We need a driverless rice transplanter of ride-on size that plants eight rows, 300 mm apart. The buyers are contractors who plant for whole villages. They can't find drivers any more, they own the machines, and they pay for every repair in a short season. It should find its lines by satellite, with a seat for someone (up to 900 N) who drives it to the field or loads it. When it hits a stone they want to lose minutes, not a drive train. We'll build 300 a year.

It takes standard root mats, 580 by 280 mm and 7 kg wet: sixteen ready to plant (112 kg) and at least six spare. Planting depth should adjust from 15 to 45 mm, the length taken off the mat from 10 to 17 mm, and hill spacing in steps out to at least 220 mm. It must be able to plant only part of its width where a field tapers. Fields have up to 300 mm of mud and water over a firm pan, which can tilt the machine 6 degrees sideways. I want 1.2 m/s in that mud, four hours' planting without topping up, turns within a 2.5 m radius at the outermost wheel's track, and planting gear that lifts 450 mm to cross a bund. Anyone on it or beside it must be able to stop everything at once. Electrics are 12 V, as in the buyers' other machines. For their sheds and trucks: at most 4.0 m long, 3.2 m wide, 2.8 m high and 1,000 kg empty.

We have the usual farm machinery shop: presses, machining, plate and tube work, welding and paint, with suppliers for forgings, all kinds of castings, plastics, rubber, gears, springs, extrusions and electronics.

## Design

**What the mud asks for**

Loaded, the machine weighs 870 kg (my estimate) + 168 kg of mats + 92 kg of driver, so 11.1 kN. If mud drags with 0.4 of that, 4.4 kN at 1.4 m/s is about 6 kW over the ground. Slip, losses, planting and auxiliaries bring it to some 10.5 kW.

Four hours on batteries would be 42 kWh, or about 280 kg at 150 Wh/kg. A diesel with fuel weighs 105 kg. The difference takes 870 kg past the 1,000 kg limit, so I take a three-cylinder diesel of 14.7 kW at 3,600 rpm. It stands across the frame, to keep the length for the planter. The tank holds 0.32 x 0.34 x 0.23 m = 25 litres. Its outlet sits 35 mm above the bottom and keeps back 4 of them. At 4.9 l/h flat out the other 21 last 4.3 hours.

The wheels must run between rows. With eight rows at 300 mm, the gaps lie 0, 300, 600 and 900 mm from the middle. At 300 the machine is tippy, and at 900 the axles grow long. I choose 600, so the track is 1,200 mm, with narrow wheels of 950 mm at the rear and 680 mm in front. Their solid tyres can't be punctured by stones.

**One train for wheels and hills**

Hill spacing has to stay true when speed changes. Separate motors for the planting units would need up to 45 N m x 18 rad/s x 4 = 3.2 kW, or 270 A at 12 V. So the planter is driven mechanically, from behind the hydrostatic unit, and slows down with the wheels.

From engine to rear wheel the steps are 1.25 x 4 x 1.5 x 3.5 x 4 = 105, and to the front wheel 75. That gives 1.71 m/s at both rims, within 0.3%. The rotors turn five times to one turn of the rear wheel, with two hills a turn. Hills are therefore 298 mm apart without slip and 250 mm with 16% slip, at 1.43 m/s. A bought six-step gearbox gives the closer spacings.

For 1,000 N m at one rear wheel, the last mesh carries 1,000 / 0.102 = 9.8 kN. On a module 3 pinion of 17 teeth, with 30 mm of face in mesh, that is 9,800 / (30 x 3 x 0.30) = 360 MPa at the root. Hence 42CrMo4 with induction-hardened teeth. The 22 mm hexagon half shafts see 250 N m, about 125 MPa.

A spring-applied brake of 80 N m sits on the countershaft. Through 21:1 it gives 1,680 N m at the rear wheels, or 3.5 kN at the ground, and it closes when power fails.

The tie rods cross, so the inner wheel turns 60 degrees and the outer one 35. The outer wheel's track then has a radius of 1,230 / sin 35 + 110 = 2.25 m. A torque motor under the steering wheel steers through a hydraulically assisted gearbox, and a driver can take over by hand.

**Picking 343 hills a minute**

A crank with one claw per row would have to run at 343 rpm. A rotor with two arms does it at 171, with a quarter of the acceleration for the same radius. Each rotor has a fixed sun, two idlers and two planets, all eccentric by 3 mm on 48 mm centres. Each mesh leads or lags by up to 2 x atan(6 / 48) = 14 degrees, which tilts the arms through their path. The idlers are split and sprung apart, which takes out the play that circular teeth on eccentric bores leave. In each arm a cam cocks a spring to 49 N, and the spring throws a rod 15 mm to push the seedling off the claw.

Four chain cases carry two rotors each. Each case has a clutch that slips at 45 N m and opens by a coil. It answers both the stone and the tapering field. The 16 mm hexagon cross shaft is driven from its middle, so two clutches load one side: 90 N m / 774 mm3 = 116 MPa, in 42CrMo4. On the left the tray's screw adds a little.

The tray shuttles 140 mm each way, 14 mm a pick, so twenty picks clear a 280 mm mat. Its ribs leave 284 mm. A lever swings the notched rail on eccentrics, and depth comes from one pipe that carries all four floats: 163 mm x sin 7 degrees = 20 mm up or down, in seven holes.

**Carrying the planter level**

I allow 350 kg for planter, hitch and sixteen mats. A parallelogram keeps the planter upright over its 545 mm rise; a single pivot would tip the tray. With the 575 mm links level, the moment is 3.43 kN x 0.575 m = 1.97 kN m. The cylinder's arm there is 124 mm, so it pushes 15.9 kN, or 81 bar on a 50 mm bore. At the top of the lift it needs 85 bar. The valve relieves at 160.

The raised planter hangs about 0.95 m behind the first axle lugs. The cylinder pushes 52 mm above the frame's middle and adds to that moment, so each 80 x 40 x 5 side member sees (3.43 x 0.95 + 15.9 x 0.052) / 2 = 2.04 kN m, or 96 MPa on 21,200 mm3. The cylinder's reaction also pulls them with 15.9 kN / (2 x 1,100 mm2) = 7 MPa, which makes 103. A jolt over a bund can double that, and S235 would hold it only 235 / (2 x 103) = 1.1 times. That is too little under a hanging load, so the side members are S355: 355 / (2 x 103) = 1.7. Fatigue at the welds of the axle lugs has still to be worked out.

The planter rolls on a spindle, 45 mm thick in its rear bearing, in two taper roller bearings. A 3,000 N actuator acts 260 mm above it, which gives 780 N m. It works through two springs of 45 N/mm each, so that a float striking the bottom doesn't load the screw rigidly.

**How 300 a year sets the processes**

Frame, links and brackets are sawn box, bent tube and laser-cut plate, welded and powder coated. The gear cases, 300 or 600 of each a year, are sand cast in A356 with 3 degrees of draft and 2 mm of stock. So are the chain cases, though their 3,000 equal halves a year would also bear a die. Rotor halves and each hand of arm come to 2,400 a year, which carries die-casting tools and allows 3 mm walls. Lanes and shelves, also 2,400 of each, are injection moulded in PP. Floor and rear deck are thermoformed HDPE, and floats and tank are rotationally moulded. Constant sections such as tray rails and feed rollers are aluminium extrusions.

Engine, hydraulics, bevel units, clutches, bearings, seat and guidance are bought. Two tall hoops carry eight spare-mat shelves. The two antennas sit 1,520 mm apart above them, which gives a heading at standstill.

The fuse box feeds a logic rail and a drive rail, the second behind the stop contactor. The planter's cable crosses the linkage with slack. Hoses stay within the width of the frame.

**Building and mending**

The welded frame takes linkage, front and rear axle units, steering, engine, decks and bonnet in that order. The planter is built on its own bench and goes on as one piece, before gantry and guidance.

A claw comes off with two screws. An arm is released by one screw from outside. The bonnet lid has two hand knobs, and the seat tips off the fuel filler. Changing a whole drive case is slower, because the 1.9 m cross shaft must first be drawn out sideways.

**Check against the brief**

- Eight rows at 300 mm, sixteen mats: met. Lane and extension give 1,216 mm for two mats of 580. Spares: met, eight.
- Hill spacing: met up to 26% slip; 250 mm at 16%.
- Depth: 40 mm of travel. I estimate 11 to 51 mm deep, to be tested in mud.
- Mat take: about 11 mm of adjustment in the middle of the mat, estimated as 8 to 19 mm, to be tested. The feed step has its own setting, and the operator must match the two.
- Part width: met, in pairs of rows.
- Stones: the clutches slip and a claw changes with two screws, but this is to be tested, as is steering by satellite.
- Speed: 1.43 m/s by gearing. Whether the power holds it in 300 mm of mud is to be tested.
- Four hours: met on paper, 4.3 hours flat out and 6 at 10.5 kW. The first has only 7% in hand, so the 4.9 l/h must be measured.
- Mud: the gearboxes under the frame stand at 418 mm or higher and the rear final drives at 345, but the front knuckles reach down to 262 mm and dip into the deepest mud. They depend on their seals, which the supplier must first confirm for running in mud.
- Side tilt: met, 7 degrees. The shuttling mats alone put 154 N m on the roll springs, about 1.5 degrees if the leveller stood still. Whether it keeps up with a 3.5 s stroke is to be tested.
- Turning: met, 2.25 m. Lift: met, 545 mm, and still 470 from the deepest mud at the shallowest planting.
- Stopping: met at the seat and beside the rails, missed on the walkways beside the bonnet and beside the machine's ends. Three buttons in series, one on each rail and one at the seat's left, each stop the engine and cut the drives. Without the one on the left rail, someone on that side would have to lean over the deck. But the rail buttons sit 1.9 m behind the nose and 1.7 m ahead of the rotors' rear, out of reach from there, and at least 1.1 m behind the walkways. Nose and planter each need a button on both sides, in series with these three, and the nose's must be within reach of the walkways. Watching the rear: missed. The radar looks ahead only, and the loaded tray would blind one on the frame that looked back. So each side guard must carry a radar at its rear end, to stop the machine before it backs or swings the planter into someone. Their seats on the guards, and a way for their cables along the crowded beam, have still to be worked out. Whether the two also see a person close behind the middle rotors has to be tested.
- Seat at 900 N: to be tested.
- Size: met, about 3.6 m long, 2.87 m over the guards and 2.54 m over the antennas.
- Mass: 870 kg is an estimate, to be weighed. 12 V: met, as battery, alternator, motors and coils all are.

I haven't yet drawn the two rear radars and the stop buttons for both ends into the model below. They hold up its release.

design.py (build123d, millimetres) builds the pieces and their assembly, and ends with product, the parts list, where each made piece names the folder of its shop programs. Its other words: bodies: what moves as one, the first standing still; joins: how the copies of a body hold; joints: a tree, each at 0 in the pose drawn; stops: copies that meet at the end of a range; loops: pins that close a linkage; couples: gears, screws, belts and cables; followers: pushed along until they touch; rolls: how it runs on the floor; springs: their two ends; cables: drawn only; order: each copy with the way it comes from, and how far; show: about six seconds of the product at work; along: threaded on before the wire is fixed; bends: pressed aside as the other moves; carries: the load of its use; yearly: how many are made in a year; spec: the ratings, loads, sizes and flows of such a product; drives: what moves each axis; tools: tool points with their payload. Part 1 of 8:

FILE: design.py
"""Driverless eight-row ride-on rice transplanter. x: to its right, y: forward from the rear axle, z: up from the hardpan."""
import math
from contextlib import contextmanager
from functools import cache

from build123d import *


def polar(r, angle, centre=(0, 0)):
    return (centre[0] + r * math.cos(math.radians(angle)), centre[1] + r * math.sin(math.radians(angle)))


def ring_of(count, r, first=0, centre=(0, 0)):
    return [polar(r, first + 360 * k / count, centre) for k in range(count)]


def grid(xs, ys):
    return [(x, y) for x in xs for y in ys]


def row_of(*xs):
    return grid(xs, [0])


def both(size, middle=0):
    return (middle + size, middle - size)


def heading(a, b):
    return math.degrees(math.atan2(b[1] - a[1], b[0] - a[0]))


SIDES = (1, -1)  # right, left
MIDDLE = [(0, 0)]
PRESS = 0.03  # a pressed shaft is this much over its reamed hole
RUN = 0.05  # a running shaft is this much under it
SEAT_35 = 35.02  # m5, in a bearing 6007
LEAD_IN = 0.8
FITTED = 0.2  # a hole for a bolt in shear is this much over it
CLEARANCE = {3: 3.4, 4: 4.5, 5: 5.5, 6: 6.6, 8: 9, 10: 11, 12: 13.5}  # ISO 273 medium
PITCH = {3: 0.5, 4: 0.7, 5: 0.8, 6: 1, 8: 1.25, 10: 1.5, 12: 1.75}  # ISO 261 coarse
HEXAGON = {5: (8, 3.5, 4.7), 6: (10, 4, 5.2), 8: (13, 5.3, 6.8), 10: (16, 6.4, 8.4), 12: (18, 7.5, 10.8)}  # flats, head, nut
BEARINGS = {6804: (20, 32, 7, 23.8), 6005: (25, 47, 12, 32), 6007: (35, 62, 14, 44), 32007: (35, 62, 18, 48), 32009: (45, 75, 20, 59)}  # bore, outside, width, inner ring
WASHERS, END_WASHERS = {6: (18, 1.6), 8: (24, 2)}, {8: (24, 4), 12: (40, 6)}  # outside, thickness
SHOULDER_THREAD = 16
CAST_DRAFT, SAND_STOCK, DIE_STOCK = 3, 2, 0.5

# Frame
SIDE_X, SIDE_W, SIDE_H, SIDE_Z, SIDE_ENDS = 310, 40, 80, 765, (-65, 2160)
BAR = 40  # square tube of bearers and posts
FRAME_TOP, FRAME_FOOT = both(SIDE_H / 2, SIDE_Z)
FLOOR_Z, DECK_Z = FRAME_TOP + BAR, 1080  # tops of the bearers
BEARER_HALF, PAD_T, PAD_BOLTS = 991, 10, row_of(0, 72)
FLOOR_BEARERS, SEAT_BEARER, DECK_BEARERS, ENGINE_BEARERS = (590, 1200), 860, (-45, 380), (1630, 1890)
FLOOR_BOLT_X, SEAT_BOLT_X, SIDE_DECK_X, DECK_BOLT_X = 505, 235, (625, 977), (420, 880)
POST_X = 150  # link posts and hitch uprights
LUG_T, LUG_Z, LUG_BOLTS = 12, 690, row_of(*both(45))
AXLE_HANGER_T, AXLE_LUGS = 8, (-80, 360)  # toward the other axle: the hanger is a torque arm, whose four bolts hold by friction
DASH_Z, DASH_POST_X, DASH_POST, DASH_GAP, DASH_STUDS = 1240, 125, 30, 60, grid(both(85), (1425, 1595))
HEEL_BOLT_Z = (915, 1005)
JOIST, FLOOR_JOIST_X, DECK_JOIST_X = 25, (50, 160, 300, 440, 570), (60, 200, 340, 500, 650, 800, 955)  # under the plastic decks
FLOOR_PAD_T = 8  # pedals and tank strap are bolted through steel bushes, the same as the seat's, to pads between the joists

# Decks
PANEL_H, PANEL_T, TRIM = 30, 4, 0.1  # a trimmed rim stays this much short of its seat
FLOOR_HALF, FLOOR_ENDS, DECK_ENDS = 600, (420, 1400), (-160, 460)
SIDE_DECK_END, STEP_Y, STEP_W, STEP_DROP, STEP_LEAN = 1290, 820, 325, 290, 17
GRID_PITCH = 130
SKIRT_ENDS, SKIRT_FOOT, SKIRT_HOLES = (285, DECK_ENDS[1]), 985, grid(range(325, 440, 36), [1014])
DECK_RIBS = range(480, SIDE_DECK_END - GRID_PITCH, GRID_PITCH)  # on edge under the bridges between the rows of slots
WALKWAY_X, WALKWAY_ENDS, WALKWAY_BOLT_X, SHEET = (303, 628), (1405, 1912), 370, 2.5

# Rails and gantry
RAIL_D, RAIL_TOP, HOOP_TOP, TIE_AT = 28, 1717, 1597, (245, 1440)
LEG_END = 18  # from a tube's end to its first bolt
RAIL_X = BEARER_HALF + PAD_T + RAIL_D / 2
GANTRY_D, GANTRY_X, GANTRY_TOP, GANTRY_Y = 32, 655, 2440, (1465, 1890)
OUTRIGGER_END = GANTRY_X - GANTRY_D / 2 - PAD_T
SHELF_L, SHELF_W, SHELF_Y, SHELF_Z, SHELF_STEP, SHELF_TILT, SHELF_OUT, SHELF_SLID = 740, 320, 1630, 1150, 268, 5, 185, 100
ANTENNA_X, CLAMP_X = 760, 445
MARKER_Z, MARKER_REACH, MARKER_SOCKET_D, POLE_Y = 925, 310, 14, 2140
GRAB_X, GRAB_AT, GRAB_H = GANTRY_X - (GANTRY_D + 25) / 2, (1295, 1425), 270
BEACON_SEAT, RADAR_SEAT = Pos(-GANTRY_X, GANTRY_Y[1], 2286) * Rot(0, 0, 100), Pos(GANTRY_X, GANTRY_Y[1], 982)
RAIL_TUBE = (RAIL_D, 2.5, 60)  # diameter, wall, bend radius
REAR_RAIL = (*RAIL_TUBE, [(-RAIL_X, DECK_Z - 110), (-RAIL_X, RAIL_TOP), (RAIL_X, RAIL_TOP), (RAIL_X, DECK_Z - 110)])
REAR_HOOP = (*RAIL_TUBE, [(0, 1300.5), (0, HOOP_TOP), (232, HOOP_TOP), (232, 1165), (0, 1165), (0, 1299.5)])
FRONT_HOOP = (*RAIL_TUBE, [(0, FLOOR_Z - BAR / 2 - LEG_END), (0, HOOP_TOP), (-315, HOOP_TOP), (-315, 1090), (-RAIL_D - 3, 1090), (-RAIL_D - 3, 990)])
GANTRY_HOOP = (GANTRY_D, 3, 95, [(-GANTRY_X, FLOOR_Z - 110), (-GANTRY_X, GANTRY_TOP), (GANTRY_X, GANTRY_TOP), (GANTRY_X, FLOOR_Z - 110)])
GRAB_RAIL = (25, 2, 60, [(635, GRAB_H), (0, GRAB_H), (0, 0), (195, 0)])
STEP_HOOP = (22, 2, 45, [(-STEP_W / 2, 0), (-STEP_W / 2, -STEP_DROP), (STEP_W / 2, -STEP_DROP), (STEP_W / 2, 0)])
DECK_FRAME = {s: (*RAIL_TUBE, [(s * SIDE_DECK_X[1], DECK_BEARERS[1], DECK_Z - BAR - FLOOR_Z - RAIL_D / 2), (s * SIDE_DECK_X[1], DECK_BEARERS[1], 0),
                               (s * SIDE_DECK_X[1], SIDE_DECK_END, 0), (s * SIDE_DECK_X[0], SIDE_DECK_END, 0), (s * SIDE_DECK_X[0], 450, 0)]) for s in SIDES}

# Wheels
WHEELBASE, WHEEL_X, REAR_R, FRONT_R = 1230, 600, 475, 340
REAR_RIM, FRONT_RIM, SPOKE_D = (400, 40, 30), (272, 30, 50), 25  # rims: inner radius, depth, width
REAR_SPOKES, FRONT_SPOKES, SPOKE_ANGLE, LUGS, LUG_W, TREAD = 5, 4, 90, 16, 20, 16
HUB_D, HUB_L, HUB_HEX = 60, 52, 30

# Drive line
MODULE, PINION_TEETH, WHEEL_TEETH, GEAR_W, GEAR_BORE, BACKLASH = 3, 17, 68, 30, 40, 0.15
GEAR_SEAT = GEAR_BORE + 0.07  # u6, ground: the wheel is shrunk on
CENTRES = MODULE * (PINION_TEETH + WHEEL_TEETH) / 2
FINAL_TILT, RIM_WALL = 45, 3
FAN_AT = (0, 240)
FAN_PLACE = Pos(-58, *FAN_AT) * Rot(0, 90, 0)
REAR_AXLE = polar(CENTRES, FINAL_TILT, (0, REAR_R))
AXLE_Z, AXLE_HEX, HEX_PLAY = REAR_AXLE[1], 22, 0.1
BOX_HALF, BOX_DEPTH, FINAL_HALF, FINAL_DEPTH, BOX_WALL, BOX_EAR_H = 60, 35, 45, 20, 6, 12
TUBE_END, FLANGE_T, FLANGE_BOLTS = 440, 10, ring_of(4, 52, 45)
BOX_ROOM = ((CENTRES, 0, 111), (0, 0, 114), (-CENTRES, 0, 68), (0, 0, 114))
BOX_EARS = [(x, s * y) for s in SIDES for x, y in ((238, 62), (130, 127), (0, 130), (-110, 97), (-200, 41))]
FINAL_ROOM = ((CENTRES, 0, 68), (0, 0, 111))
FINAL_EARS = [(x, s * y) for s in SIDES for x, y in ((200, 41), (95, 101), (-10, 126), (-112, 59))]
BOX_DOWELS, FINAL_DOWELS, PILOT_D, PILOT_BORE, PILOT_H = grid([65], both(129)), grid([45], both(119)), 54, 46, 5
DOWEL_SLOT_W, DOWEL_SLOT_L, DOWEL_SLOT_DEPTH = 6.03, 8, 11  # in the closing half, for the second dowel
TAPER_W, NOSE_SEAT, NOSE_H = BEARINGS[32007][2], 58, 85  # the cover's nose carries the outer wheel bearing close to the hub
DIFFERENTIAL_X, DIFFERENTIAL_L, SIDE_GEAR_FLOOR, SLEEVE_HEX, SLEEVE_BORE, SLEEVE_NOSE = 155, 140, 3, 32, 26, 25
BRAKE_X, SIDE_CLUTCHES, SOLENOID_TOP = 210, grid(both(43), [-12]), 98
GEAR_PLANE, FLANGE_THREAD, RELIEF = 17, 18, 16  # the relief behind a bearing clears its inner ring
PLUG_L, PLUG_PITCH, BOX_PLUGS, FINAL_PLUGS = 10, 1.5, [(72, -92), (-84, 66)], [polar(92, a) for a in both(135)]  # drains and fillers
PROPELLER_X, PROPELLER_DROP, PROPELLER_ENDS = 150, 60, (250, 1080)
SPACING_Y, SPACING_BOLTS, DROP_GEAR_D, DROP_GEAR_Y = 290, [(-45, 0), (10, -50), (205, -15)], 161, 125
HYDROSTAT_RATIO, TRANSFER_RATIO, REAR_RATIO, KINGPIN_RATIOS = 1.25, 1.5, 3.5, (1.25, 3)  # the first at full swash
CRANK, PUMP_RISE, BELT_X, PULLEY_D, PULLEY_BORE = (1760, 840), 110, -258, 125, 25
PUMP, TENSIONER_AT, JOCKEY_AT, JOCKEY_D = (WHEELBASE - 2 * CENTRES, AXLE_Z + PUMP_RISE), (1490, LUG_Z), (1370, 650), 160
PULLEY_W, GROOVES, BELT_BACK, TENSIONER_FACE = 35, both(7.5), 2.8, 23
TENSIONER_FOOT = SIDE_W / 2 + LUG_T - SIDE_X - BELT_X  # from the belt's middle
MOUNT_X, MOUNT_H = 165, 30
ENGINE_SLIDE = 24  # in the slots of its feet the engine goes back this far, which leaves the belts 50 of slack to pass the rims
TAIL_PIPE, TAIL_PIPE_D, SHIELD_Z, SHIELD_GAP, SHIELD_T, SHIELD_CLAMPS = (-160, 205), 32, 808, 20, 1, both(28)
RADIATOR_X, RADIATOR_HALF, RADIATOR_H, RADIATOR_CAP, DUCT_T, DUCT_SCREWS = SEAT_BOLT_X, 155, 430, (0, 90), 1.5, grid([0], both(135))
BOTTLE_AT, BOTTLE_D, BOTTLE_H, BOTTLE_BOLTS = (222, 1120), 64, 80, grid(both(46), [25])
HYDROSTAT = Location(Plane((-BOX_HALF, WHEELBASE - 2 * CENTRES, AXLE_Z), x_dir=(0, -1, 0), z_dir=(-1, 0, 0)))

# Steering
# The tie rods cross: each starts from the pitman arm's far pin, so that both wheels roll round one point on the line of the rear axle.
KINGPIN_X, TRACK_ARM, PITMAN_Y, PITMAN_PIN, LINKAGE_Z = 490, (15, 160), 1550, (-95, -145), 455  # of the right rod
PITMAN_SWING, STEERING_RATIO = 47, 15  # locks of 60 inside and 35 outside, where the inner knuckle meets its stop
STEERING_ARM_T, STEERING_BOSS_D, STEERING_BOSS_H, KNUCKLE_BOLTS = 12, 22, 20, (66, 90)
LOCK_LUG_R, LOCK_LUG_HALF, SENSOR_LEVER, SENSOR_TOP, SENSOR_ARM_T, DRIVE_HEAD_TOP = 52, 14, 40, 22, 3, 48
STEERING_WHEEL_AT, COLUMN_TILT, COLUMN_L, COLUMN_HEX = (1300, 1525), 18, 770, 16
STEERING_PLATE_T, STEERING_BOLTS = 10, grid(both(50), (605, 665))
STEERING_FACE = ENGINE_BEARERS[0] - BAR / 2 - STEERING_PLATE_T - PITMAN_Y
COLUMN_D, COLUMN_COLLAR, COLUMN_BRACKET_T = 40, -297, 15  # under the hood a collar in the dash holds the column
COLUMN = Pos(0, *STEERING_WHEEL_AT) * Rot(COLUMN_TILT, 0, 0)
TIE_SPAN = math.dist((PITMAN_PIN[0], PITMAN_Y + PITMAN_PIN[1]), (KINGPIN_X + TRACK_ARM[0], WHEELBASE + TRACK_ARM[1]))
TIE_ROD_L = round(TIE_SPAN - 2 * 36)

# Bonnet. The hood's rows: height, rear end, front end, half width, rear corner radius
HOOD_ROWS = ((1180, 1270, 2084, 304, 70), (1215, 1272, 2058, 301, 70), (1255, 1276, 2008, 292, 68), (1295, 1285, 1935, 264, 62), (1326, 1300, 1858, 218, 55), (1345, 1320, 1775, 165, 50))
HOOD_T, BONNET_T, GRILLE_T = 3.8, 3, 1
BONNET_X, NOSE_Y, NOSE_R, BONNET_Z = 303, 1800, 280, (850, 1177)
BONNET_BOLTS, NOSE_AT = grid((1680, 1770), [885]), (BONNET_X - NOSE_R, NOSE_Y)
VENTS, VENT_ANGLE = (((1610, 1065), (1536, 1140)), ((1720, 932), (1628, 1038))), 22  # foot and head of their rear edges; how far they run round the nose
GRILLE_SLOT, GRILLE_PITCH, GRILLE_BARS = 11, 13, (1665, 1735)
HOOD_SEAM, LID_KNOBS, BONNET_STAY_T, BONNET_STAY_BOLTS = 1756, grid(both(100), [1972]), 6, grid(both(50), [1634])
KNOB_SEAT = DASH_Z + 5 + BONNET_STAY_T + HOOD_T
POD_ROWS = ((0, 1462, 1745, 150, 50), (40, 1475, 1735, 146, 50), (80, 1500, 1715, 138, 50), (108, 1540, 1690, 122, 45))
POD_SCREWS, POD_PLAY = DASH_STUDS[1::2], 0.12  # the crown of a formed sheet stays a little thicker

# Driver's station
HANDLE_AT, HANDLE_PIVOT, PEDALS, PEDAL_BOLTS = (228, 1352), 16, ((400, 1320), (200, 1260)), grid([0], both(45))
SEAT_Z, SEAT_Y, SEAT_SCREWS, PEDESTAL_HALF, PEDESTAL_ENDS = 1165, 690, grid(both(120), both(100)), 205, (555, 895)
SEAT_PLATE_T, SEAT_PIVOT, SEAT_TIP, SEAT_TAIL, SEAT_BUSH = 3, (870, 1140), 80, 42, (16, 8.5, 5)  # the seat tips forward off the filler
SEAT_STOP, PEDESTAL_TOP = polar(SEAT_TAIL, -135, SEAT_PIVOT), SEAT_Z - SEAT_PLATE_T
TANK_Y, TANK_L, TANK_W, TANK_H, TANK_WALL, FILLER_AT = 665, 350, 330, 240, 5, (95, -120)
STRAP_BOLTS, FUEL_HOLE = grid([0], both(TANK_L / 2 + 28)), (-90, 910)
FLOOR_BUSHES = [(0, TANK_Y + y) for _, y in STRAP_BOLTS] + [(x, y + v) for x, y in PEDALS for _, v in PEDAL_BOLTS]

# Lift linkage and roll
LINK_PIVOT, LINK_GAP, LINK_L, LINK_DROOP, LIFT = (-45, 550), 390, 575, 21.5, (-24, 57)  # 200 down and 545 up
HITCH = polar(LINK_L, 180 + LINK_DROOP, LINK_PIVOT)  # the lower hitch pin
PIN_D, LINK_TUBE_D, LINK_TUBE_L, LINK_T, LOWER_LINK_X = 20, 40, 258, 8, 90
LINK_EYE_R, LIFT_SENSOR = 30, Pos(110, 0) * Rot(0, 0, 90)
CRANK_R, CRANK_ANGLE, CYLINDER_BASE, EYE_W = 125, 83, (385, 825), 30
CYLINDER_SHUT, CYLINDER_STROKE, CYLINDER_PORTS, PISTON_L, BORE_FLOOR = 345, 175, (56, 250), 36, 48
CRANK_PIN = polar(CRANK_R, 180 + LINK_DROOP + CRANK_ANGLE, (LINK_PIVOT[0], LINK_PIVOT[1] + LINK_GAP))
ROLL_Z, ROLL, ROLL_RANGE, ROLL_STOP, ROLL_STOP_T = 400, 2.5, 7, 7.5, 12
ROLL_HOUSING, ROLL_SEAL, SPINDLE_D, SPINDLE_FILLET = (-673, -545), 8, 52, 1
ROLL_CONES = (ROLL_HOUSING[0] + ROLL_SEAL, ROLL_HOUSING[1] - ROLL_SEAL)  # outer faces of two taper roller bearings, back to back
# The leveller works through two springs of 45 N/mm each. They let the planter roll to its stops with 3.1 kN on the actuator.
ROLL_SPRING, ROLL_GIVE, SPRING_SEAT_T, SPRING_HEAD, SPRING_BLOCK = (55, 39, 135), 35, 4, 40, 50
SPRING_ROD_HALF = SPRING_BLOCK / 2 + ROLL_SPRING[2] + 2 * SPRING_SEAT_T
PLANTER = Pos(0, 0, ROLL_Z) * Rot(0, ROLL, 0) * Pos(0, 0, -ROLL_Z)
LEVELLER_Y, LEVELLER_ENDS = HITCH[0] - 67, ((-60, 660), (300, 660))
ROLL_POST_X, ROLL_POST_T, SPRING_BOLTS = LEVELLER_ENDS[1][0] + SPRING_HEAD + SPRING_ROD_HALF, 10, grid(both(15), both(15))
ROTOR_TURNS = 5  # to one of the rear wheel, in the widest of six steps: hills 250 apart with the wheels slipping in mud
CARDAN_FRONT, CARDAN_REAR = (0, -45, 680), (0, -620, 540)

# Planter
ROW_PITCH, ROWS = 300, 8
LANE_X = [ROW_PITCH * (k - (ROWS - 1) / 2) for k in range(ROWS)]
CASE_X = [x + ROW_PITCH / 2 for x in LANE_X[::2]]
BEAM, BEAM_HALF = 70, 1080
BEAM_AT, CROSS_SHAFT, CROSS_HEX, CROSS_HALF, SHAFT_LEAD = (LEVELLER_Y - 80, ROLL_Z), (-880, 400), 16, CASE_X[-1] + 45.2, 1
CHAIN_PITCH, CHAIN_H, SPROCKET_TEETH = 12.7, 11.8, 13
CHAIN_SPAN, SPROCKET_R = 24 * CHAIN_PITCH, CHAIN_PITCH / 2 / math.sin(math.pi / SPROCKET_TEETH)
CASE_TILT, FEED_CASE_TILT, FEED_CASE_X = 5, 55, -450
ROTOR_AT, SCREW_AT = polar(CHAIN_SPAN, 180 - CASE_TILT, CROSS_SHAFT), polar(CHAIN_SPAN, FEED_CASE_TILT, CROSS_SHAFT)
CASE_SHAFTS, CASE_DEPTH, CASE_EAR_H, CASE_EARS = row_of(*both(CHAIN_SPAN / 2)), 20, 12, ((-191, 34), (0, 51), (191, 34))
CASE_ROOM = [(x, y, 38) for x, y in CASE_SHAFTS]
CASE_DOWELS, CASE_SEAL = row_of(*both(203)), 33.5
LEAF_HALF, LEAF_W, LEAF_T, LEAF_SEAT = 58, 14, 0.8, 39.5  # a bowed leaf in a pocket of the wall keeps the chain's slack run taut
CLUTCH_FACE, CLUTCH_L, CLUTCH_D, CLUTCH_SCREWS = 96, 45, 70, [polar(45, angle) for angle in both(40)]  # from the middle of its case
DOG_W, DOGS, FREE_BORE, SPROCKET_HEX, SPROCKET_HEX_L = 8, (41.5, 47.5), 20, 25.4, 30  # the sprocket has a 1 inch hexagon bore
BRACKET_T, TILT_SENSOR_X, JUNCTION_X, CABLE_WAY = 6, -80, -290, (-766, 456)
# The brackets are drilled in line after welding, and shims take up their spacing. The sockets leave the cross shaft play.
CASE_SHIM, CROSS_PLAY = 1, 0.3
SHUTTLE, SHUTTLE_LEAD, NUT_L, SCREW_STAND_X = 140, 28, 50, 190  # half the stroke; two picks of 14 to a turn
FLOAT_Z, FLOAT_H, FLOAT_WALL, FLOAT_PIVOT, FLOAT_PIN, FLOAT_SWING = 245, 64, 4, (-955, 370), (-650, 400), (-8, 10)
FLOAT_SCREWS, FLOAT_BRACKET_X, RIVET_HEAD, FLOAT_HANGER_T, FLOAT_BUSH = grid(both(48), (-925, -890)), 76, 1.5, 8, (20, 8.5, 6)
FLOAT_TOP, NOSE_T, NOSE_SCREWS = FLOAT_Z + FLOAT_H + RIVET_HEAD, 4, grid((-20, -55), [-662])
# The second float feels the mud. A spring presses its nose down, harder from a higher hole, and a sealed sensor on its pivot reads it
SENSING_X, SENSING_PEGS, SENSING_ANCHOR = CASE_X[1], grid([-630], (545, 560, 575)), (-674, 384)
# One lever turns the pipe whose arms carry all floats. Seven holes set them 20 higher or lower: plants stand 11 to 51 deep
DEPTH_PIPE, DEPTH_PIPE_D, DEPTH_SWING, DEPTH_STEPS = (-792, 370), 35, 7, 7
DEPTH_LEVER_X, DEPTH_LEVER_T, DEPTH_LEVER_R, DEPTH_LEVER_ANGLE, DEPTH_KNEE, PLUNGER_LIFT = -605, 10, 280, 76, (-800, 455), 8
DEPTH_PIN = polar(DEPTH_LEVER_R, DEPTH_LEVER_ANGLE, DEPTH_PIPE)
DEPTH_SENSOR = Pos(*DEPTH_PIN) * Rot(0, 0, heading(DEPTH_KNEE, DEPTH_PIN) - 90) * Pos(0, -65)
DEPTH_PEG = polar(24, heading(DEPTH_PIN, DEPTH_KNEE), DEPTH_PIN)  # it ends the swing in a slot of the quadrant
PIPE_HANGER_T, PIPE_BOLTS = 10, grid((-802, -778), [405])
GUARD_X, GUARD_BOLTS = 1420, [(983 + x, 0) for x, _ in PAD_BOLTS]
SIDE_GUARD = (*RAIL_TUBE, [(GUARD_BOLTS[0][0] - LEG_END, 0), (GUARD_X, 0), (GUARD_X, -400), (GUARD_X - 120, -400)])

# Planting rotor: a fixed sun, two idlers and two planets, all the same eccentric gear
ROTOR_MODULE, ROTOR_TEETH, ROTOR_BACKLASH, ROTOR_GEAR_W, ROTOR_GEAR_BORE = 2.5, 19, 0.12, 12, 22
ECCENTRIC = 3
GEAR_STEP = 48  # from shaft to shaft
SCISSOR_X, SCISSOR_SPRING, SCISSOR_DEPTH = 16.25, (5, 3, 12), 2.7  # each idler is two halves, which a spring spreads in both its meshes with 1 N m
SUN_ANGLE, ARM_ANGLE = 185, -52  # the sun's long side, and the claw's slope as its arm passes there
ROTOR_ANGLE = 70
SUN_BORE, KEY_DEPTH = 25, 1.5
KEY_ANGLE, KEY_FLOOR = 180 - CASE_TILT - SUN_ANGLE, ROTOR_GEAR_BORE / 2 - KEY_DEPTH  # the keyway, from a gear's long side, times sun and arms
IDLERS, PLANETS = grid(both(GEAR_STEP), [0]), grid(both(2 * GEAR_STEP), [0])
ROTOR_ROOM = ((2 * GEAR_STEP, 0, 31), (0, 8, 31), (-2 * GEAR_STEP, 0, 31), (0, -8, 31))
ROTOR_EARS = grid(both(64), both(40))
ROTOR_DEPTH, ROTOR_WALL, ROTOR_EAR_H, THRUST_FACE = 8, 3, 9, 6.2
ROTOR_BACK_H, ROTOR_NECK_H, ROTOR_HUB_H, ROTOR_PIN_Z, CAM_PIN_Z = 18, 22, 38, 29, 13.5
ROTOR_SHAFT_D, CAM_SHAFT_D, ARM_SLEEVE_D = 17, 10, 20
CASE_HALF_W, ROTOR_SPLIT, ARM_FACE = 48, 80, 162  # from the middle of a drive case
SUN_FLANGE_T, SUN_BOLTS = 6, grid([0], both(31))
GEARBOX_BOLTS = ring_of(2, SUN_BOLTS[0][1], 90 - CASE_TILT)

# Planting arm: x along the claw, z from the lid toward the rotor
CLAW_Z, CLAW_Y, CLAW_ROOT, CLAW_TIP, CLAW_W, CLAW_T = 12, 56, 33, 128, 14, 3
CLAW_SCREWS, CLAW_SETTING = grid((45, 58), [0]), 1.5  # the slot levels the tips and takes up their wear
ARM_ROOM = ((0, 0, 18), (16, -9, 11), (22, 42, 9), (-27, 42, 9))
ARM_EARS = [(-31, 14), (37, 14)]
ARM_DEPTH, ARM_HUB_D, ARM_HUB_H, ARM_NOSE, ARM_SET_Z = 22, 27, 56, 74, 42
DOG_ANGLE, ROD_SEAL_X = SUN_ANGLE + KEY_ANGLE - ARM_ANGLE, 69.5
ROD_Y, ROD_D, ROD_TAIL, ROD_NECK, FORK_T = 42, 10, 12, 96, 8  # tail and neck from the notch
ROD_NOTCH, SPRING_CAP_X, SPRING_GUIDE, LEVER_SEAT = 7.3, -37, 28, 15.2
ROD_BUSH_D, ROD_BUSH_L = 13, 38  # one bronze bush through both walls of the nose, behind the seal
LEVER_PIVOT, LEVER_FOOT, LEVER_HEAD, LEVER_T, FOOT_R, HEAD_R = (14, -10.5), 14, 49.5, 6, 3, 3.5
BUFFER_ALONG, BUFFER_H = 35, 4.5  # on the front wall: it takes the lever's blow at the end of the push
CAM_LOW, CAM_HIGH, CAM_W = 5.2, 9.5, 12
CAM_DROP, CAM_RISE = -103, (75, 195)  # the drop's angle from the rotor's arm, and the rise's from the drop

# Seedling tray: s runs up its arc from the notched rail's corner, h stands off the lanes
TRAY_FOOT, TRAY_R, TRAY_SLOPE = (-988, 464), 4200, 61
LANE_S, LANE_T, RIB_W, RIB_H, EXTENSION_L = (50, 1050), 3, 16, 50, 168
LANE_W, MAT_W = ROW_PITCH - RIB_W - 1, 280  # a standard mat has 4 of play between the ribs
RIB_X = [x - ROW_PITCH / 2 for x in LANE_X] + [ROWS * ROW_PITCH / 2]
TRAY_HALF = RIB_X[-1] + RIB_W / 2
TRAY_RAILS, TRAY_RAIL_W, TRAY_RAIL_H, BLOCK_TOP, BLOCK = (70, 750, 1050), 40, 30, -40, 30
LANE_SCREW_X, LANE_SCREW_S, LANE_SCREW, LANE_PILOT, LANE_GROWTH = 105, (70, 1038), (4.2, 8.1, 9.5), 3.4, 4  # flush screws: thread, head, length
STAND_X, RAIL_ARM_X, STAND_WEB, LIMITER_D = 810, 110, 90, 10.5
SHOE_L, SHOE_H, RAIL_SLOT = 160, 20, 22
SHOE_PLAY, SHOE_FLOAT, SHOE_LIFT = 0.75, 3.5, 3  # two shoes locate the tray along the slope; the other four float, and all leave the lips room to lift
LANE_RAIL, LANE_RIB_X, LANE_RIB_S, LANE_RIB_H = 490, (78, 97, 116), (95, 465), 10  # under the lanes
NOTCH_W, NOTCH_S, LIP_H, WEB_S, GUIDE_W, GUIDE_H = 22, 20, 30, 40, 27, 32
# The notched rail swings along the slope on four yokes, which the eccentrics of one shaft move: the claws take 8 to 19 of the mat
BITE_SET, BITE_SHAFT, BITE_SHAFT_D, YOKE_PIVOT, YOKE_T = 3, (-43, -50), 14, (-20, -150), 5  # from the lowest tray rail, along the slope and off it
BITE_CAM_D, BITE_CAM_W, BITE_PIN_Z, BITE_THROW, BITE_SWING, BITE_KNOB_R, BITE_KNOB_ANGLE, BITE_LEVER_T = 35, 18, 11.5, 6.5, 30, 50, -64, 4
BITE_ANGLE = heading(BITE_SHAFT, YOKE_PIVOT)
RAIL_BRACKET_X = (-FEED_CASE_X - CASE_HALF_W - CASE_SHIM - BRACKET_T - FLOAT_HANGER_T, CASE_X[-1] + FLOAT_BRACKET_X + PIPE_HANGER_T)  # inner faces
FEED_S, FEED_H, FEED_ROLLER_D, FEED_BELT_W, FEED_BELT_T, FEED_HEX = (140, 415), -25, 50, 140, 3, 14
HANGER_X, HANGER_T, HANGER_LUG_T = (-1200, -600, 0, 600, 1200), 6, 4
FEED_LEVER_X, FEED_LEVER_L, FEED_LEVER_ANGLE, FEED_STEP, FEED_CAM_R, FEED_CAM_ANGLE = 585, 146, 213, 30, 66, 60
FEED_SETTER, SETTER_R, SETTER_THROW, FEED_EARLIEST = (-2, -43), 21, 9.5, -14  # an eccentric sets the lever's rest: steps of 8 to 19
FEED_BUSH_L, FEED_CLUTCH_L, FEED_PLAY = 8, 16, 0.4
# The rollers of each pair of rows share a quill that runs free on its shaft. A row clutch drives it, and opens with the pair's unit clutch
QUILL_D, QUILL_BORE, QUILL_HALF, QUILL_DOG, ROW_CLUTCH_SIDES, ROW_CLUTCH_SCREWS = 25, 20, 245, 5, (-1, -1, -1, 1), grid(both(15), [12])
QUILL_FLANGE = ROW_PITCH - FEED_BUSH_L / 2 - QUILL_HALF - FEED_CLUTCH_L - FEED_PLAY / 2
IDLE_DROP, IDLE_BOLTS, BELT_TAKE_UP = 36, grid((-50, -34), [7]), (-4, 10)  # the idle shaft's hangers slide on these: tighter, and slack
FEED_TAIL, FEED_PEG = 42, (-34, -28)  # the return spring hangs between the lever's tail and a fixed peg
LANE_MIDDLE, HANDLE_S = sum(LANE_S) / 2, 250
DRIVER_S = TRAY_R * math.radians(90 + TRAY_SLOPE - math.degrees(math.atan2(*(a - b for a, b in zip(SCREW_AT[::-1], polar(TRAY_R, TRAY_SLOPE - 90, TRAY_FOOT)[::-1])))))
STAY_BARS, STAY_LOW_H, STAY_ROD_X, STAY_SCREWS = ((80, 160), (610, 175)), 90, 45, grid(both(22), [22])
TINE = (4, 0, 8, [(-37, 175), (-37, -30), (37, -30), (37, 175)])
# Under the comb the stay hangs on a hinge bar. Two knobs clamp its foot, up to 12 higher for thick mats, or free it to swing up
STAY_HINGE, STAY_KNOB_H, STAY_LUG_T, STAY_BEND = (STAY_BARS[1][0], 140), 70, 5, 6.5
STAY_HALF = TRAY_HALF + STAY_LUG_T + 6
STAY_LEGS = (STAY_BARS[0][0] - 6.3, STAY_HINGE[0] + 6.3)  # the rods lie against the bars
STAY_KNEES = ((STAY_LEGS[0], 170), (STAY_LEGS[0] - 0.2, 30), (310, 34), (540, 41), (STAY_LEGS[1], 70), (STAY_LEGS[1], 150))
LAMP_STALK = (12, 0, 30, [(0, 0), (0, 240), (8, 295)])
SIGHT_WIRE = (5, 0, 12, [(-12, 0), (310, 0), (310, -90)])

# Electrics
CRADLE_BOLT_X, CRADLE_X, CRADLE_FLOOR = (450, 590), (410, 628), 625
BATTERY_AT, BATTERY_SIZE, BATTERY_BOLTS = (545, 1740), (130, 210, 185), row_of(*both(74))
FUSE_BOX_AT, VALVE_AT, FOOT_BOLTS = (545, 1555), (-150, 440), row_of(*both(62))
CONTROLLER_AT, ENCLOSURE, ENCLOSURE_BOLTS, LID_SCREWS = (725, 1020), (170, 120, 45), row_of(*both(98)), grid(both(78), both(53))
BOARD, BOARD_Z, BOARD_SCREWS = (130, 84, 1.6), 10, grid(both(60), both(37))
GLAND_X, GLAND_Z, GROMMET_D, JUNCTION_Y, MOTOR_LEAD = (-45, -15, 15, 45), 26, 14, (1060, 190), (45, 0)
GLANDS = [(PEDESTAL_HALF + SHEET + GLAND_Z, CONTROLLER_AT[0] + x) for x in GLAND_X]
STOP_SCREWS, SENSOR_SCREWS, PANEL_LEAD = grid([0], both(43)), grid([0], both(21)), (0, 1575)
SOCKETS = range(-84, 85, 14)  # along a junction box
SEAT_BUTTON_AT = (760, 1050)  # a second stop button, at the driver's left hand
SEAT_BUTTON_LEAD = (-GLANDS[0][0], SEAT_BUTTON_AT[0] + 22)
TERMINAL_AT, TERMINAL_TURN = (-235, 10, -30), -42


# ---------------------------------------------------------------- features
CUT = Mode.SUBTRACT
ON_FLOOR = (Align.CENTER, Align.CENTER, Align.MIN)


def hull(*circles):
    """The face inside a taut band round circles (x, y, r), listed anticlockwise. One of negative radius presses on it from outside."""
    pairs = list(zip(circles, circles[1:] + circles[:1]))
    normals = [heading(a, b) - math.degrees(math.acos((a[2] - b[2]) / math.dist(a[:2], b[:2]))) for a, b in pairs]
    edges = []
    for k, (a, b) in enumerate(pairs):
        come, go = normals[k - 1], normals[k]
        edges.append(Edge.make_three_point_arc(*(polar(a[2], t, a) for t in (come, come + (go - come) % 360 / 2 + 180 * (a[2] < 0), go))))
        edges.append(Edge.make_line(polar(a[2], go, a), polar(b[2], go, b)))
    return Face(Wire(edges))


def rounded_path(points, radii, closed=False):
    """Straights through the points, with an arc of the given radius at each corner."""
    points, corners = [Vector(*p) for p in points], []
    for k, (p, r) in enumerate(zip(points, radii)):
        if not r or not closed and k in (0, len(points) - 1):
            corners.append((p,))
            continue
        back, ahead = (points[k - 1] - p).normalized(), (points[(k + 1) % len(points)] - p).normalized()
        half = math.radians(back.get_angle(ahead)) / 2
        corners.append((p + back * (r / math.tan(half)), p + (back + ahead).normalized() * (r / math.sin(half) - r), p + ahead * (r / math.tan(half))))
    edges = []
    for k, corner in enumerate(corners):
        following = corners[(k + 1) % len(corners)][0]
        if len(corner) == 3:
            edges.append(Edge.make_three_point_arc(*corner))
        if (closed or k < len(corners) - 1) and (following - corner[-1]).length > 1e-4:
            edges.append(Edge.make_line(corner[-1], following))
    return Wire(edges)


def outline(*corners):
    """A face through corners (x, y) or (x, y, radius)."""
    if sum(a[0] * b[1] - a[1] * b[0] for a, b in zip(corners, corners[1:] + corners[:1])) < 0:
        corners = corners[::-1]
    return Face(rounded_path([c[:2] for c in corners], [c[2] if len(c) > 2 else 0 for c in corners], closed=True))


def oblong(x0, x1, y0, y1, r=0):
    return outline((x0, y0, r), (x1, y0, r), (x1, y1, r), (x0, y1, r))


def disc(d, at=(0, 0)):
    return Face(Wire.make_circle(d / 2, Plane((*at, 0))))


def hexagon(flats):
    return outline(*ring_of(6, flats / math.sqrt(3)))


def key_face(w, length, at=0):
    return hull((0, at + (length - w) / 2, w / 2), (0, at - (length - w) / 2, w / 2))


def arc_slot(centre, r, start, end, w):
    """A slot w wide whose middle runs anticlockwise round a centre, from angle to angle."""
    flanks = [Edge.make_three_point_arc(*(polar(radius, angle, centre) for angle in (start, (start + end) / 2, end))) for radius in both(w / 2, r)]
    ends = [Edge.make_three_point_arc(*(polar(w / 2, angle + s * turn, polar(r, angle, centre)) for turn in (0, 90, 180))) for s, angle in zip(SIDES, (end, start))]
    face = Face(Wire.combine(flanks + ends, 1e-5)[0])
    return face if face.normal_at().Z > 0 else -face


def prism(faces, z0, z1, mode=Mode.ADD, on=Plane.XY, draft=0, edge=0):
    """Extrudes one face or several from z0 to z1 of a plane; draft and a rounded edge are toward z1."""
    solids = []
    for face in faces if isinstance(faces, list) else [faces]:
        solid = Solid.extrude_taper(face, (0, 0, abs(z1 - z0)), draft) if draft else Solid.extrude(face, (0, 0, abs(z1 - z0)))
        if edge:
            solid = solid.fillet(edge, solid.faces().sort_by(Axis.Z)[-1].outer_wire().edges())
        solids.append((solid if z1 > z0 else solid.mirror(Plane.XY)).moved(Location(on) * Pos(0, 0, z0)))
    add(solids, mode=mode)


def block(x0, x1, y0, y1, z0, z1, r=0, mode=Mode.ADD):
    solid = Solid.make_box(abs(x1 - x0), abs(y1 - y0), abs(z1 - z0), Plane((min(x0, x1), min(y0, y1), min(z0, z1))))
    add(solid.fillet(r, solid.edges()) if r else solid, mode=mode)


def rod(d, a, b, mode=Mode.ADD):
    way = Vector(b) - Vector(a)
    add(Solid.make_cylinder(d / 2, way.length, Plane(a, z_dir=way)), mode=mode)


def holes(d, spots, z0, z1, on=Plane.XY):
    prism([disc(d, at) for at in spots], min(z0, z1), max(z0, z1), CUT, on)


def blind_threads(d, spots, z0, z1, on=Plane.XY):
    """Tapped from z0 to z1, and drilled two pitches further."""
    holes(d, spots, z0, z1, on)
    holes(round(d - PITCH[d], 1), spots, z1, z1 + math.copysign(2 * PITCH[d], z1 - z0), on)


def spun(*corners, mode=Mode.ADD, at=(Location(),)):
    """Revolves corners (r, z) or (r, z, radius) about z, at each of the places."""
    solid = Solid.revolve(outline(*corners).moved(Location(Plane.XZ)), 360, Axis.Z)
    add([solid.moved(place) for place in at], mode=mode)


def stepped(start, *steps, lead=LEAD_IN):
    """A shaft from z = start through steps (diameter, up to z), with a lead-in on every outer corner."""
    corners, z = [(0, start)], start
    for k, (d, end) in enumerate(steps):
        before, after = steps[k - 1][0] if k else 0, steps[k + 1][0] if k + 1 < len(steps) else 0
        corners += [(d / 2 - lead, z), (d / 2, z + lead)] if d - before > 3 * lead else [(d / 2, z)]
        corners += [(d / 2, end - lead), (d / 2 - lead, end)] if d - after > 3 * lead else [(d / 2, end)]
        z = end
    spun(*corners, (0, z))


def seat(d, spots, z0, z1, lead=0.5):
    """A bore from its mouth at z0 to z1, with a lead-in."""
    inward = math.copysign(lead, z1 - z0)
    spun((0, z0), (d / 2 + lead, z0), (d / 2, z0 + inward), (d / 2, z1), (0, z1), mode=CUT, at=[Pos(*p) for p in spots])


@cache
def gear_face(module, teeth, backlash):
    """Involute teeth of 20 degrees, the first on +x."""
    pitch = module * teeth / 2
    base, tip, root = pitch * math.cos(math.radians(20)), pitch + module, pitch - 1.25 * module

    def involute(r):
        angle = math.acos(min(base / r, 1))
        return math.tan(angle) - angle

    def half(r):
        return math.degrees((math.pi * module / 2 - backlash) / (2 * pitch) + involute(pitch) - involute(r))

    foot = max(base, root)
    radii, edges = [foot + (tip - foot) * (k / 4) ** 1.5 for k in range(5)], []
    for k in range(teeth):
        middle, step = 360 * k / teeth, 360 / teeth
        for s in SIDES:
            flank = [polar(r, middle + s * half(r)) for r in radii]
            edges += [Edge.make_three_point_arc(*flank[:3]), Edge.make_three_point_arc(*flank[2:])]
            if foot > root:
                edges.append(Edge.make_line(polar(root, middle + s * half(foot)), flank[0]))
        edges.append(Edge.make_three_point_arc(*(polar(tip, middle + s * half(tip)) for s in (-1, 0, 1))))
        edges.append(Edge.make_three_point_arc(*(polar(root, middle + a) for a in (half(foot), step / 2, step - half(foot)))))
    face = Face(Wire.combine(edges, 1e-5)[0])
    return face if face.normal_at().Z > 0 else -face


def plate(face, thickness, *cuts):
    """A flat piece on z = 0. Cuts are faces, or (diameter, spots) for round holes."""
    with BuildPart() as piece:
        extrude(face, amount=thickness, dir=(0, 0, 1))
        for cut in cuts:
            if isinstance(cut, tuple):
                holes(*cut, 0, thickness)
            else:
                prism(cut, 0, thickness, CUT)
    return piece.part


def box_section(w, h, wall, x0, x1):
    """Hollow section along x, w wide in y and h high."""
    prism(oblong(*both(w / 2), *both(h / 2), 2 * wall), x0, x1, on=Plane.YZ)
    prism(oblong(*both(w / 2 - wall), *both(h / 2 - wall), wall), x0, x1, CUT, Plane.YZ)


def box_bar(w, h, wall, x0, x1, down=(), across=()):
    """A sawn hollow section. Holes (diameter, spots) go down through it, or across."""
    with BuildPart() as bar:
        box_section(w, h, wall, x0, x1)
        for d, spots in down:
            holes(d, spots, -h, h)
        for d, spots in across:
            holes(d, spots, -w, w, Plane.XZ)
    return bar.part


def sleeve(d, bore, length):
    with BuildPart() as piece:
        Cylinder(d / 2, length, align=ON_FLOOR)
        Hole(bore / 2)
    return piece.part


def bent(d, wall, radius, points):
    """Tube (wall 0: rod) bent through the points."""
    path = rounded_path(points, [radius] * len(points))
    start = Plane(Vector(points[0]), z_dir=Vector(points[1]) - Vector(points[0]))
    add(Solid.sweep(Face(Wire.make_circle(d / 2, start), [Wire.make_circle(d / 2 - wall, start)] if wall else []), path))


def bent_piece(stock, *drilled):
    """stock: (d, wall, radius, points). Holes are (diameter, spots, from, to, plane)."""
    with BuildPart() as piece:
        bent(*stock)
        for hole in drilled:
            holes(*hole)
    return piece.part


def folded(thickness, radius, points, x0, x1):
    """Sheet bent along x. The points (y, z) follow one face, and the metal lies on their left."""
    points = [Vector(*p) for p in points]
    ways = [(b - a).normalized() for a, b in zip(points, points[1:])]
    near, far = [], []
    for k, p in enumerate(points):
        come, go = ways[max(k - 1, 0)], ways[min(k, len(ways) - 1)]
        left, turn = Vector(-come.Y - go.Y, come.X + go.X) / (1 + come.dot(go)), come.cross(go).Z
        radii = (0, 0) if abs(turn) < 1e-9 else (radius + thickness, radius) if turn > 0 else (radius, radius + thickness)
        near.append((p.X, p.Y, radii[0]))
        far.append((p.X + left.X * thickness, p.Y + left.Y * thickness, radii[1]))
    prism(outline(*near, *far[::-1]), x0, x1, on=Plane.YZ)


def tub(room, depth, wall, stock, ears, ear_d, ear_h):
    """A cast case half, open toward -z round the circles of its room, with stock on the joint face and ears for its screws."""
    prism(hull(*((x, y, r + wall) for x, y, r in room)), -stock, depth + wall, draft=CAST_DRAFT, edge=1.5 * wall)
    rim = hull(*room).outer_wire()
    roots = [tuple(rim.closest_points(Vector(*at))[0])[:2] for at in ears]
    prism([hull((*at, ear_d / 2), (*root, ear_d / 2)) for at, root in zip(ears, roots)], -stock, ear_h, draft=CAST_DRAFT)
    prism(hull(*room), -stock, depth, CUT, draft=CAST_DRAFT, edge=0.6 * wall)


def boss(d, spots, z0, z1, mode=Mode.ADD):
    """A drafted boss, or a cored hole, that ends d across at z1."""
    spun((0, z0), (d / 2 + abs(z1 - z0) * math.tan(math.radians(CAST_DRAFT)), z0), (d / 2, z1), (0, z1), mode=mode, at=[Pos(*p) for p in spots])


def faced(z0, z1):
    """Machines away all that lies outside two levels."""
    block(-400, 400, -400, 400, z0, z1, mode=Mode.INTERSECT)


def mirrored(part, about=Plane.XZ):
    with BuildPart() as piece:
        add(part)
        mirror(about=about, mode=Mode.REPLACE)
    return piece.part


# ---------------------------------------------------------------- standard parts
def make_bolt(d, length):  # ISO 4017
    with BuildPart() as bolt:
        prism(hexagon(HEXAGON[d][0]), 0, HEXAGON[d][1])
        prism(disc(d), -length, 0)
    return bolt.part


def make_screw(d, length):  # ISO 4762
    head, key = {3: (5.5, 2.5), 4: (7, 3), 5: (8.5, 4), 6: (10, 5), 8: (13, 6), 10: (16, 8)}[d]
    with BuildPart() as screw:
        prism(disc(head), 0, d)
        prism(disc(d), -length, 0)
        prism(hexagon(key), d / 2, d, CUT)
    return screw.part


def make_set_screw(d, length):  # ISO 4026
    with BuildPart() as screw:
        prism(disc(d), -length, 0)
        prism(hexagon(d / 2), -0.4 * length, 0, CUT)
    return screw.part


def make_tapping_screw(d, length):
    with BuildPart() as screw:
        spun((0, -length), (0.5, -length), (d / 2, 0.8 * d - length), (d / 2, 0), (0.95 * d, 0), (0.95 * d, 0.48 * d), (0.63 * d, 0.83 * d), (0, 0.83 * d))
    return screw.part


def make_lane_screw():  # ISO 7050, ST4.2 x 9.5; its origin is the middle of its flat top
    d, head, length = LANE_SCREW
    with BuildPart() as screw:
        spun((0, -length), (0.5, -length), (d / 2, 2.5 - length), (d / 2, (d - head) / 2), (head / 2, 0), (0, 0))
        prism([oblong(-2.2, 2.2, -0.5, 0.5), oblong(-0.5, 0.5, -2.2, 2.2)], -1.4, 0, CUT)
    return screw.part

def make_lock_nut(d):  # ISO 7040
    flats, _, height = HEXAGON[d]
    with BuildPart() as nut:
        prism(hexagon(flats), 0, height)
        prism(disc(flats - 2), height, height + 0.3 * d)
        Hole(d / 2)
    return nut.part


def make_thin_nut(d):  # ISO 4035
    return plate(hexagon(HEXAGON[d][0]), d / 2, disc(d))


def make_exhaust_nut():  # ISO 7042, M6
    return plate(hexagon(HEXAGON[6][0]), 6, disc(6))


def make_dog_screw():  # ISO 4028, M6 x 10
    with BuildPart() as screw:
        add(make_set_screw(6, 7))
        prism(disc(4), -10, -7)
    return screw.part


def make_rivet_nut():  # M6 with a closed end, before its neck is folded
    with BuildPart() as nut:
        spun((0, -22), (4.5, -22), (4.5, 0), (6.5, 0), (6.5, RIVET_HEAD), (3, RIVET_HEAD), (3, -19), (0, -19))
    return nut.part


def make_oil_plug():  # DIN 906, M12 x 1.5
    return make_set_screw(12, PLUG_L)


def make_vent_plug():
    with BuildPart() as plug:
        prism(disc(12), -PLUG_L, 8)
        prism(hexagon(14), 3, 12)
    return plug.part


def make_spring_pin():  # ISO 8752, 3 x 16, its slot shut
    return sleeve(3, 1.8, 16)


def make_dowel(d, length):  # ISO 2338
    with BuildPart() as dowel:
        stepped(0, (d, length), lead=0.1 * d)
    return dowel.part


def make_washer(d):  # ISO 7093
    outside, thickness = WASHERS[d]
    return sleeve(outside, d + 0.4, thickness)


def end_washer(d):
    outside, thickness = END_WASHERS[d]
    return sleeve(outside, d + 0.5, thickness)


def make_small_end_washer():
    return end_washer(8)


def make_large_end_washer():
    return end_washer(12)


def make_tube_cap(d, wall):
    with BuildPart() as cap:
        spun((0, -12), (d / 2 - wall - 1, -12), (d / 2 - wall, -10), (d / 2 - wall, 0), (d / 2, 0), (d / 2, 4, 3), (0, 4))
    return cap.part


def make_shoulder_screw(d, length):  # ISO 7379, M10 end
    with BuildPart() as screw:
        stepped(-length - SHOULDER_THREAD, (10, -length), (d - RUN, 0), (18, 8), lead=0.5)
        prism(hexagon(6), 3, 8, CUT)
    return screw.part


def make_key(w, h, length):  # DIN 6885 A
    return plate(key_face(w, length), h)


def make_inner_ring(number):
    bore, _, width, race = BEARINGS[number]
    with BuildPart() as ring:
        add(sleeve(race, bore, width))
        if number == 6007:
            spun((race / 2, 3), (race / 2 + 5, 3), (race / 2 + 5, width - 3), (race / 2, width - 3))  # balls and cage
    return ring.part


def make_outer_ring(number):
    _, outside, width, race = BEARINGS[number]
    with BuildPart() as ring:
        add(sleeve(outside, race + 0.4, width))
        if number == 6007:
            holes(race + 10.1, MIDDLE, 2.95, width - 2.95)
    return ring.part


def make_bearing_cone(number):
    bore, _, width, race = BEARINGS[number]
    with BuildPart() as cone:
        spun((bore / 2, 0, 1.2), (race / 2, 0), (race / 2 + 4, 4), (race / 2, width - 1), (race / 2 - 3, width), (bore / 2, width))
    return cone.part


def make_bearing_cup(number):
    _, outside, width, race = BEARINGS[number]
    with BuildPart() as cup:
        spun((race / 2 + 4.02, 4), (outside / 2, 4), (outside / 2, width), (race / 2 + 0.02, width), (race / 2 + 0.02, width - 1))
    return cup.part


def make_seal(shaft, outside, width):
    return sleeve(outside, shaft, width)


# ---------------------------------------------------------------- frame
def make_side_member():
    return box_bar(SIDE_W, SIDE_H, 5, *SIDE_ENDS, across=[(5, [(y, z) for y in JUNCTION_Y for _, z in SENSOR_SCREWS])])


def make_cross_member():
    """Under the engine and the seat, and across the nose."""
    return box_bar(BAR, BAR, 4, *both(-SIDE_X - SIDE_W / 2), down=[(CLEARANCE[10], row_of(*both(MOUNT_X), 0)), (CLEARANCE[8], row_of(*both(SEAT_BOLT_X)))])


def make_floor_bearer():
    return box_bar(BAR, BAR, 4, *both(-BEARER_HALF), down=[(CLEARANCE[8], row_of(*(s * x for s in SIDES for x in (SEAT_BOLT_X, FLOOR_BOLT_X, *SIDE_DECK_X))))])


def make_deck_bearer():
    return box_bar(BAR, BAR, 3, *both(-BEARER_HALF), down=[(CLEARANCE[8], row_of(*(s * x for s in SIDES for x in DECK_BOLT_X)))])


def make_floor_joist():
    return box_bar(JOIST, JOIST, 2, FLOOR_ENDS[0] + 34, FLOOR_ENDS[1] - 34)


def floor_pad(x, half, bolts, *cuts):
    """Reaches from x to the joist on either side."""
    joists = [s * at - x for s in SIDES for at in FLOOR_JOIST_X]
    left, right = max(at for at in joists if at < 0), min(at for at in joists if at > 0)
    return plate(oblong(left + JOIST / 2, right - JOIST / 2, -half, half, 3), FLOOR_PAD_T, (6, bolts), *cuts)


def make_pedal_pad():
    return floor_pad(PEDALS[0][0], 56, PEDAL_BOLTS, disc(GROMMET_D))


def make_strap_pad():
    return floor_pad(0, 16, MIDDLE)


def make_deck_joist():
    return box_bar(JOIST, JOIST, 2, DECK_ENDS[0] + 28, DECK_ENDS[1] - 28)


def make_outrigger():
    return box_bar(BAR, BAR, 3, SIDE_X - SIDE_W / 2, OUTRIGGER_END, down=[(CLEARANCE[8], row_of(WALKWAY_BOLT_X))], across=[(CLEARANCE[8], row_of(*CRADLE_BOLT_X))])


def make_deck_post():
    return box_bar(BAR, BAR, 3, 0, DECK_Z - BAR - FRAME_TOP, across=[(CLEARANCE[8], row_of(*(z - FRAME_TOP for z in HEEL_BOLT_Z)))],
                   down=[(22, row_of(LINK_PIVOT[1] + LINK_GAP - FRAME_TOP))])  # the top link's pin goes in through this


def make_link_post():
    return box_bar(BAR, BAR, 5, -30, DECK_Z - BAR - LINK_PIVOT[1], down=[(PIN_D + 0.25, row_of(0, LINK_GAP))])


def make_post_stub():
    return box_bar(SIDE_W, SIDE_H, 5, POST_X + BAR / 2, SIDE_X - SIDE_W / 2, down=[(8, row_of(230))])


def make_cylinder_beam():
    return box_bar(SIDE_W, SIDE_H, 5, *both(SIDE_W / 2 - SIDE_X), down=[(CLEARANCE[6], [(VALVE_AT[0] + x, 0) for x, _ in FOOT_BOLTS])])


def make_cylinder_lug():
    top = FRAME_TOP - CYLINDER_BASE[1]
    return plate(outline((-26, 26, 20), (-26, -26, 20), (35, top - SIDE_H + 10), (35, top), (55, top), (22, 26, 10)), 10, disc(PIN_D + 0.3))


def make_axle_lug():
    return plate(oblong(-70, 70, -24, 100, 12), LUG_T, (12, LUG_BOLTS))


def make_rail_pad():
    return plate(oblong(-BAR / 2, 90, *both(BAR / 2), 4), PAD_T, (8, PAD_BOLTS))


def make_dash_post():
    return box_bar(DASH_POST, DASH_POST, 3, -BAR, DASH_Z - FRAME_FOOT)


def make_dash_plate():
    side = DASH_POST_X + DASH_POST / 2
    half = [(DASH_GAP, 1450, 20), (DASH_GAP, 1305, 10), (262, 1305, 10), (262, 1400, 10), (side, 1470, 20), (side, 1655, 10)]
    return plate(outline(*half, *((-x, y, r) for x, y, r in half[::-1])), 5, oblong(-60, 60, 1490, 1610, 20), (CLEARANCE[6], DASH_STUDS),
                 (CLEARANCE[8], BONNET_STAY_BOLTS), (5, grid(both(HANDLE_AT[0]), both(28, HANDLE_AT[1]))))


def make_toe_board():
    """Shuts belt, fan and exhaust off from the driver's feet, and braces the dash."""
    half = [(340, FRAME_TOP + 3, 4), (340, FLOOR_Z - 3, 4), (296, FLOOR_Z - 3), (296, 1170, 20), (160, DASH_Z)]
    notch = [(BELT_X - 22, FRAME_TOP + 3), (BELT_X - 22, 856, 6), (BELT_X + 22, 856, 6), (BELT_X + 22, FRAME_TOP + 3)]
    return plate(outline(*half, *((-x, *rest) for x, *rest in half[::-1]), *notch), SHEET, oblong(-30, 62, 1000, 1165, 20),
                 (CLEARANCE[6], [(BOTTLE_AT[0] + x, BOTTLE_AT[1] + z) for x, z in BOTTLE_BOLTS]))


def make_dash_stud():
    length = HOOD_ROWS[-1][0] - HOOD_T - DASH_Z - 5
    with BuildPart() as stud:
        prism(hexagon(14), 0, length)
        blind_threads(6, MIDDLE, 0, 16)
        blind_threads(6, MIDDLE, length, length - 16)
    return stud.part
